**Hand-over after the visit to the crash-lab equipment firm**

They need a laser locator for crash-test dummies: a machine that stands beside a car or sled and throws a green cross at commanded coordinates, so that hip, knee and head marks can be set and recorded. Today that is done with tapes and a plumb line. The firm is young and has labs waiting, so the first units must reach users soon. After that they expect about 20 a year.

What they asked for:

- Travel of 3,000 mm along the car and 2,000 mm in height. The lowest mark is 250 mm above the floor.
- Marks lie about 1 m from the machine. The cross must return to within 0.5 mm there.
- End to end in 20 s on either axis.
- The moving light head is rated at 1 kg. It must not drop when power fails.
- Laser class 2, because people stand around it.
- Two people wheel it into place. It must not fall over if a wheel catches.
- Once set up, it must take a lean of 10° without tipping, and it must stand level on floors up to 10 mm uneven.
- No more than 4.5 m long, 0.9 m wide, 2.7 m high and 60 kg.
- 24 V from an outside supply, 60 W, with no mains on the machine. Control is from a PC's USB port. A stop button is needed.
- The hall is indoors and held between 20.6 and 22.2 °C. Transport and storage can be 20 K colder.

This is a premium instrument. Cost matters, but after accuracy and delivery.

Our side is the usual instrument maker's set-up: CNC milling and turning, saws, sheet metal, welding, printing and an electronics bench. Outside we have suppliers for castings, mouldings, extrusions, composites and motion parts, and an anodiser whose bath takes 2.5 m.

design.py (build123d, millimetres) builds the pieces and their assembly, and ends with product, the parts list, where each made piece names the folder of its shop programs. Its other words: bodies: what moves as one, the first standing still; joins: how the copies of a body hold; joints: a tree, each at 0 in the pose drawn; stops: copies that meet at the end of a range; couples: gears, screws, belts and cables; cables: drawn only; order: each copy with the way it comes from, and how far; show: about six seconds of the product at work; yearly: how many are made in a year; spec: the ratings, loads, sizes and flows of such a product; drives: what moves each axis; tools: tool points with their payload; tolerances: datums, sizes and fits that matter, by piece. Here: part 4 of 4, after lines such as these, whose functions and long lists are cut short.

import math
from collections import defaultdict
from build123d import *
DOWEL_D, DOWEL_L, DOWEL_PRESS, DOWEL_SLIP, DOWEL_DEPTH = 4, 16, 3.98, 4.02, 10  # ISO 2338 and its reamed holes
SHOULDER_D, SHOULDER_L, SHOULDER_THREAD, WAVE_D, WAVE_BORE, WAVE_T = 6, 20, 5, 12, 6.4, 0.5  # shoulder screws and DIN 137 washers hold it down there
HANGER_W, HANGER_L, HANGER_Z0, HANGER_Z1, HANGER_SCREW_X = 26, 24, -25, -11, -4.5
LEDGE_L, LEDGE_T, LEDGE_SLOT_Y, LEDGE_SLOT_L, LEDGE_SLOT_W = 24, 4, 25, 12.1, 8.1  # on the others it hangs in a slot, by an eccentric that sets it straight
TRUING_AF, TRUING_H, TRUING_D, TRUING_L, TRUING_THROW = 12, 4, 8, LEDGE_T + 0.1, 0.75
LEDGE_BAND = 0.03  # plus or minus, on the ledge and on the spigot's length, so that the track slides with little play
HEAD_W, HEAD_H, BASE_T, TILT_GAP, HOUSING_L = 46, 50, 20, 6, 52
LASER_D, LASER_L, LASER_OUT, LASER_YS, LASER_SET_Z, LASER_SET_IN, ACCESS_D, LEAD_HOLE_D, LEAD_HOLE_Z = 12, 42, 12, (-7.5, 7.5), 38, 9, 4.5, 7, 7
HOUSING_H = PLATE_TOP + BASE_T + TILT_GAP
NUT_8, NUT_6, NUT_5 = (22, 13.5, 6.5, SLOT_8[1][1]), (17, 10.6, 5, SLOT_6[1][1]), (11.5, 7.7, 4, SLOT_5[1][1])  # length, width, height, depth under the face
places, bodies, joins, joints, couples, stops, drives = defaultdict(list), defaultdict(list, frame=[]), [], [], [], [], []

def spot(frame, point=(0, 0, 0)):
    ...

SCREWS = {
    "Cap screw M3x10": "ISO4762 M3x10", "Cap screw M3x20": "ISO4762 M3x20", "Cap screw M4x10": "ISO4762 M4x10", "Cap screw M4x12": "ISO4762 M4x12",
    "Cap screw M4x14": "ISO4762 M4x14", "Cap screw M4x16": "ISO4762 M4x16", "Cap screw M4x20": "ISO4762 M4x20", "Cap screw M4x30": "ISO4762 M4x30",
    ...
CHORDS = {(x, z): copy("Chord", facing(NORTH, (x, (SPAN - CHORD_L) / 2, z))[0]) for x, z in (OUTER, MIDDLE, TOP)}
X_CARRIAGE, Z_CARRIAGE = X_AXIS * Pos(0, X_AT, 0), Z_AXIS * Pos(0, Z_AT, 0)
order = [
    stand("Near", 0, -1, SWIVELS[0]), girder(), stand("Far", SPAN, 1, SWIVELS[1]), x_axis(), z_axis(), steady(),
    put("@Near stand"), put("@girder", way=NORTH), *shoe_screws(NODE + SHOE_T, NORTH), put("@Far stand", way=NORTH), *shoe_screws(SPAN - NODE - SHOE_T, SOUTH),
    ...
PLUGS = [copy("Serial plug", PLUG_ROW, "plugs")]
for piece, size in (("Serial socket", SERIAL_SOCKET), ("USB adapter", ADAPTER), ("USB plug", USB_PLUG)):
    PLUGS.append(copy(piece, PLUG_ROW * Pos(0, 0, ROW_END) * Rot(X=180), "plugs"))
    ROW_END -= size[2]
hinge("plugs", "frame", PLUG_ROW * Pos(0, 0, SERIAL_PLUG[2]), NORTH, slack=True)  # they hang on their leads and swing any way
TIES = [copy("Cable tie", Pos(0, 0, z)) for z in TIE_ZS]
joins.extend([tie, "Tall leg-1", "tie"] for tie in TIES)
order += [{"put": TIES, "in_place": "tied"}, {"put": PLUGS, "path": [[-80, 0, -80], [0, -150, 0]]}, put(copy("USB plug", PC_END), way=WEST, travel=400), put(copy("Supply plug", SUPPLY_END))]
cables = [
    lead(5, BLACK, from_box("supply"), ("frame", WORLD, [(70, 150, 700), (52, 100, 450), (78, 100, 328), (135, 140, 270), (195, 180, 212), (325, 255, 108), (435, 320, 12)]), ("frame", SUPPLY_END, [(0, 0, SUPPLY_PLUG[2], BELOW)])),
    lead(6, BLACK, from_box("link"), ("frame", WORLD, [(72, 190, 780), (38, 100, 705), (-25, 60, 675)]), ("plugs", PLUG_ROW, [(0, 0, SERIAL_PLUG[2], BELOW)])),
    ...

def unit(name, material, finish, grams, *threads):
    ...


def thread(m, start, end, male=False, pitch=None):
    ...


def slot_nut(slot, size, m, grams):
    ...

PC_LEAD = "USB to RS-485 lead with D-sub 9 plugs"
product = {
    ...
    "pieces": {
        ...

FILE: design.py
        "USB adapter": unit(PC_LEAD, "ABS", "#c8321a plastic", 10),
        "USB plug": unit(PC_LEAD, "PVC", "white plastic", 6),
        "Supply plug": unit("keyed DC plug on its lead, 24 V 5 A", "PVC", "black plastic", 8),
        **{f"Slot nut M{m}": slot_nut(8, NUT_8, m, 12) for m in (4, 6, 8)},
        "Axis slot nut": slot_nut(6, NUT_6, 5, 6),
        "Rail slot nut": slot_nut(5, NUT_5, 4, 2),
        "Washer M5": {"bought": "ISO7089 M5"},
        "Lock nut M5": {"bought": "ISO7040 M5"},
        "Wave washer": {"bought": "DIN137 M6"},
        "Shoulder screw": unit(f"shoulder screw {SHOULDER_D} x {SHOULDER_L}, M5 x {SHOULDER_THREAD}", "stainless steel", "stainless steel", 8, thread(5, (0, 0, -SHOULDER_L), (0, 0, -SHOULDER_L - SHOULDER_THREAD), male=True)),
        "Dowel": {"bought": f"ISO2338 {DOWEL_D}x{DOWEL_L}"},
        **{name: {"bought": standard, "finish": "zinc steel"} for name, standard in SCREWS.items()},
    },
    "tolerances": {
        "Track eccentric": {
            "general": "ISO 2768-mK", "datums": [(0, TRUING_D / 4, -TRUING_L)],
            "features": [{"at": (0, TRUING_AF / 2 - 1, 0), "place": LEDGE_BAND}, {"at": (TRUING_D / 2, 0, -TRUING_L / 2), "size": "h9"}],
        },
        "Track hanger": {
            "general": "ISO 2768-mK", "datums": [(HANGER_W / 4, LEDGE_SLOT_Y, HANGER_Z0)],
            "features": [{"at": (HANGER_W / 4, LEDGE_SLOT_Y, HANGER_Z0 + LEDGE_T), "place": LEDGE_BAND}],
        },
    },
    "bodies": dict(bodies),
    "joins": joins,
    "joints": joints,
    "stops": stops,
    "couples": couples,
    "drives": drives,
    "tools": [{"on": "Laser housing-1", "at": spot(Z_CARRIAGE, (0, 0, HOUSING_H + HOUSING_L + LASER_OUT)), "payload_kg": 1}],
    "cables": cables,
    "order": order,
    "show": [
        {"move": {"x": -900, "z": -380}, "seconds": 1.5},
        {"light": True, "seconds": 0.4},
        {"move": {"x": 150, "z": 750}, "seconds": 1.6},
        {"move": {"x": 700, "z": -200}, "seconds": 1.5},
        {"move": {"x": 0, "z": 0}, "seconds": 1.2},
    ],
    "spec": {"grams": 54000, "volts": 24, "watts": 60, "mates": [["Drive housing-1", "NEMA 23"]]},
}
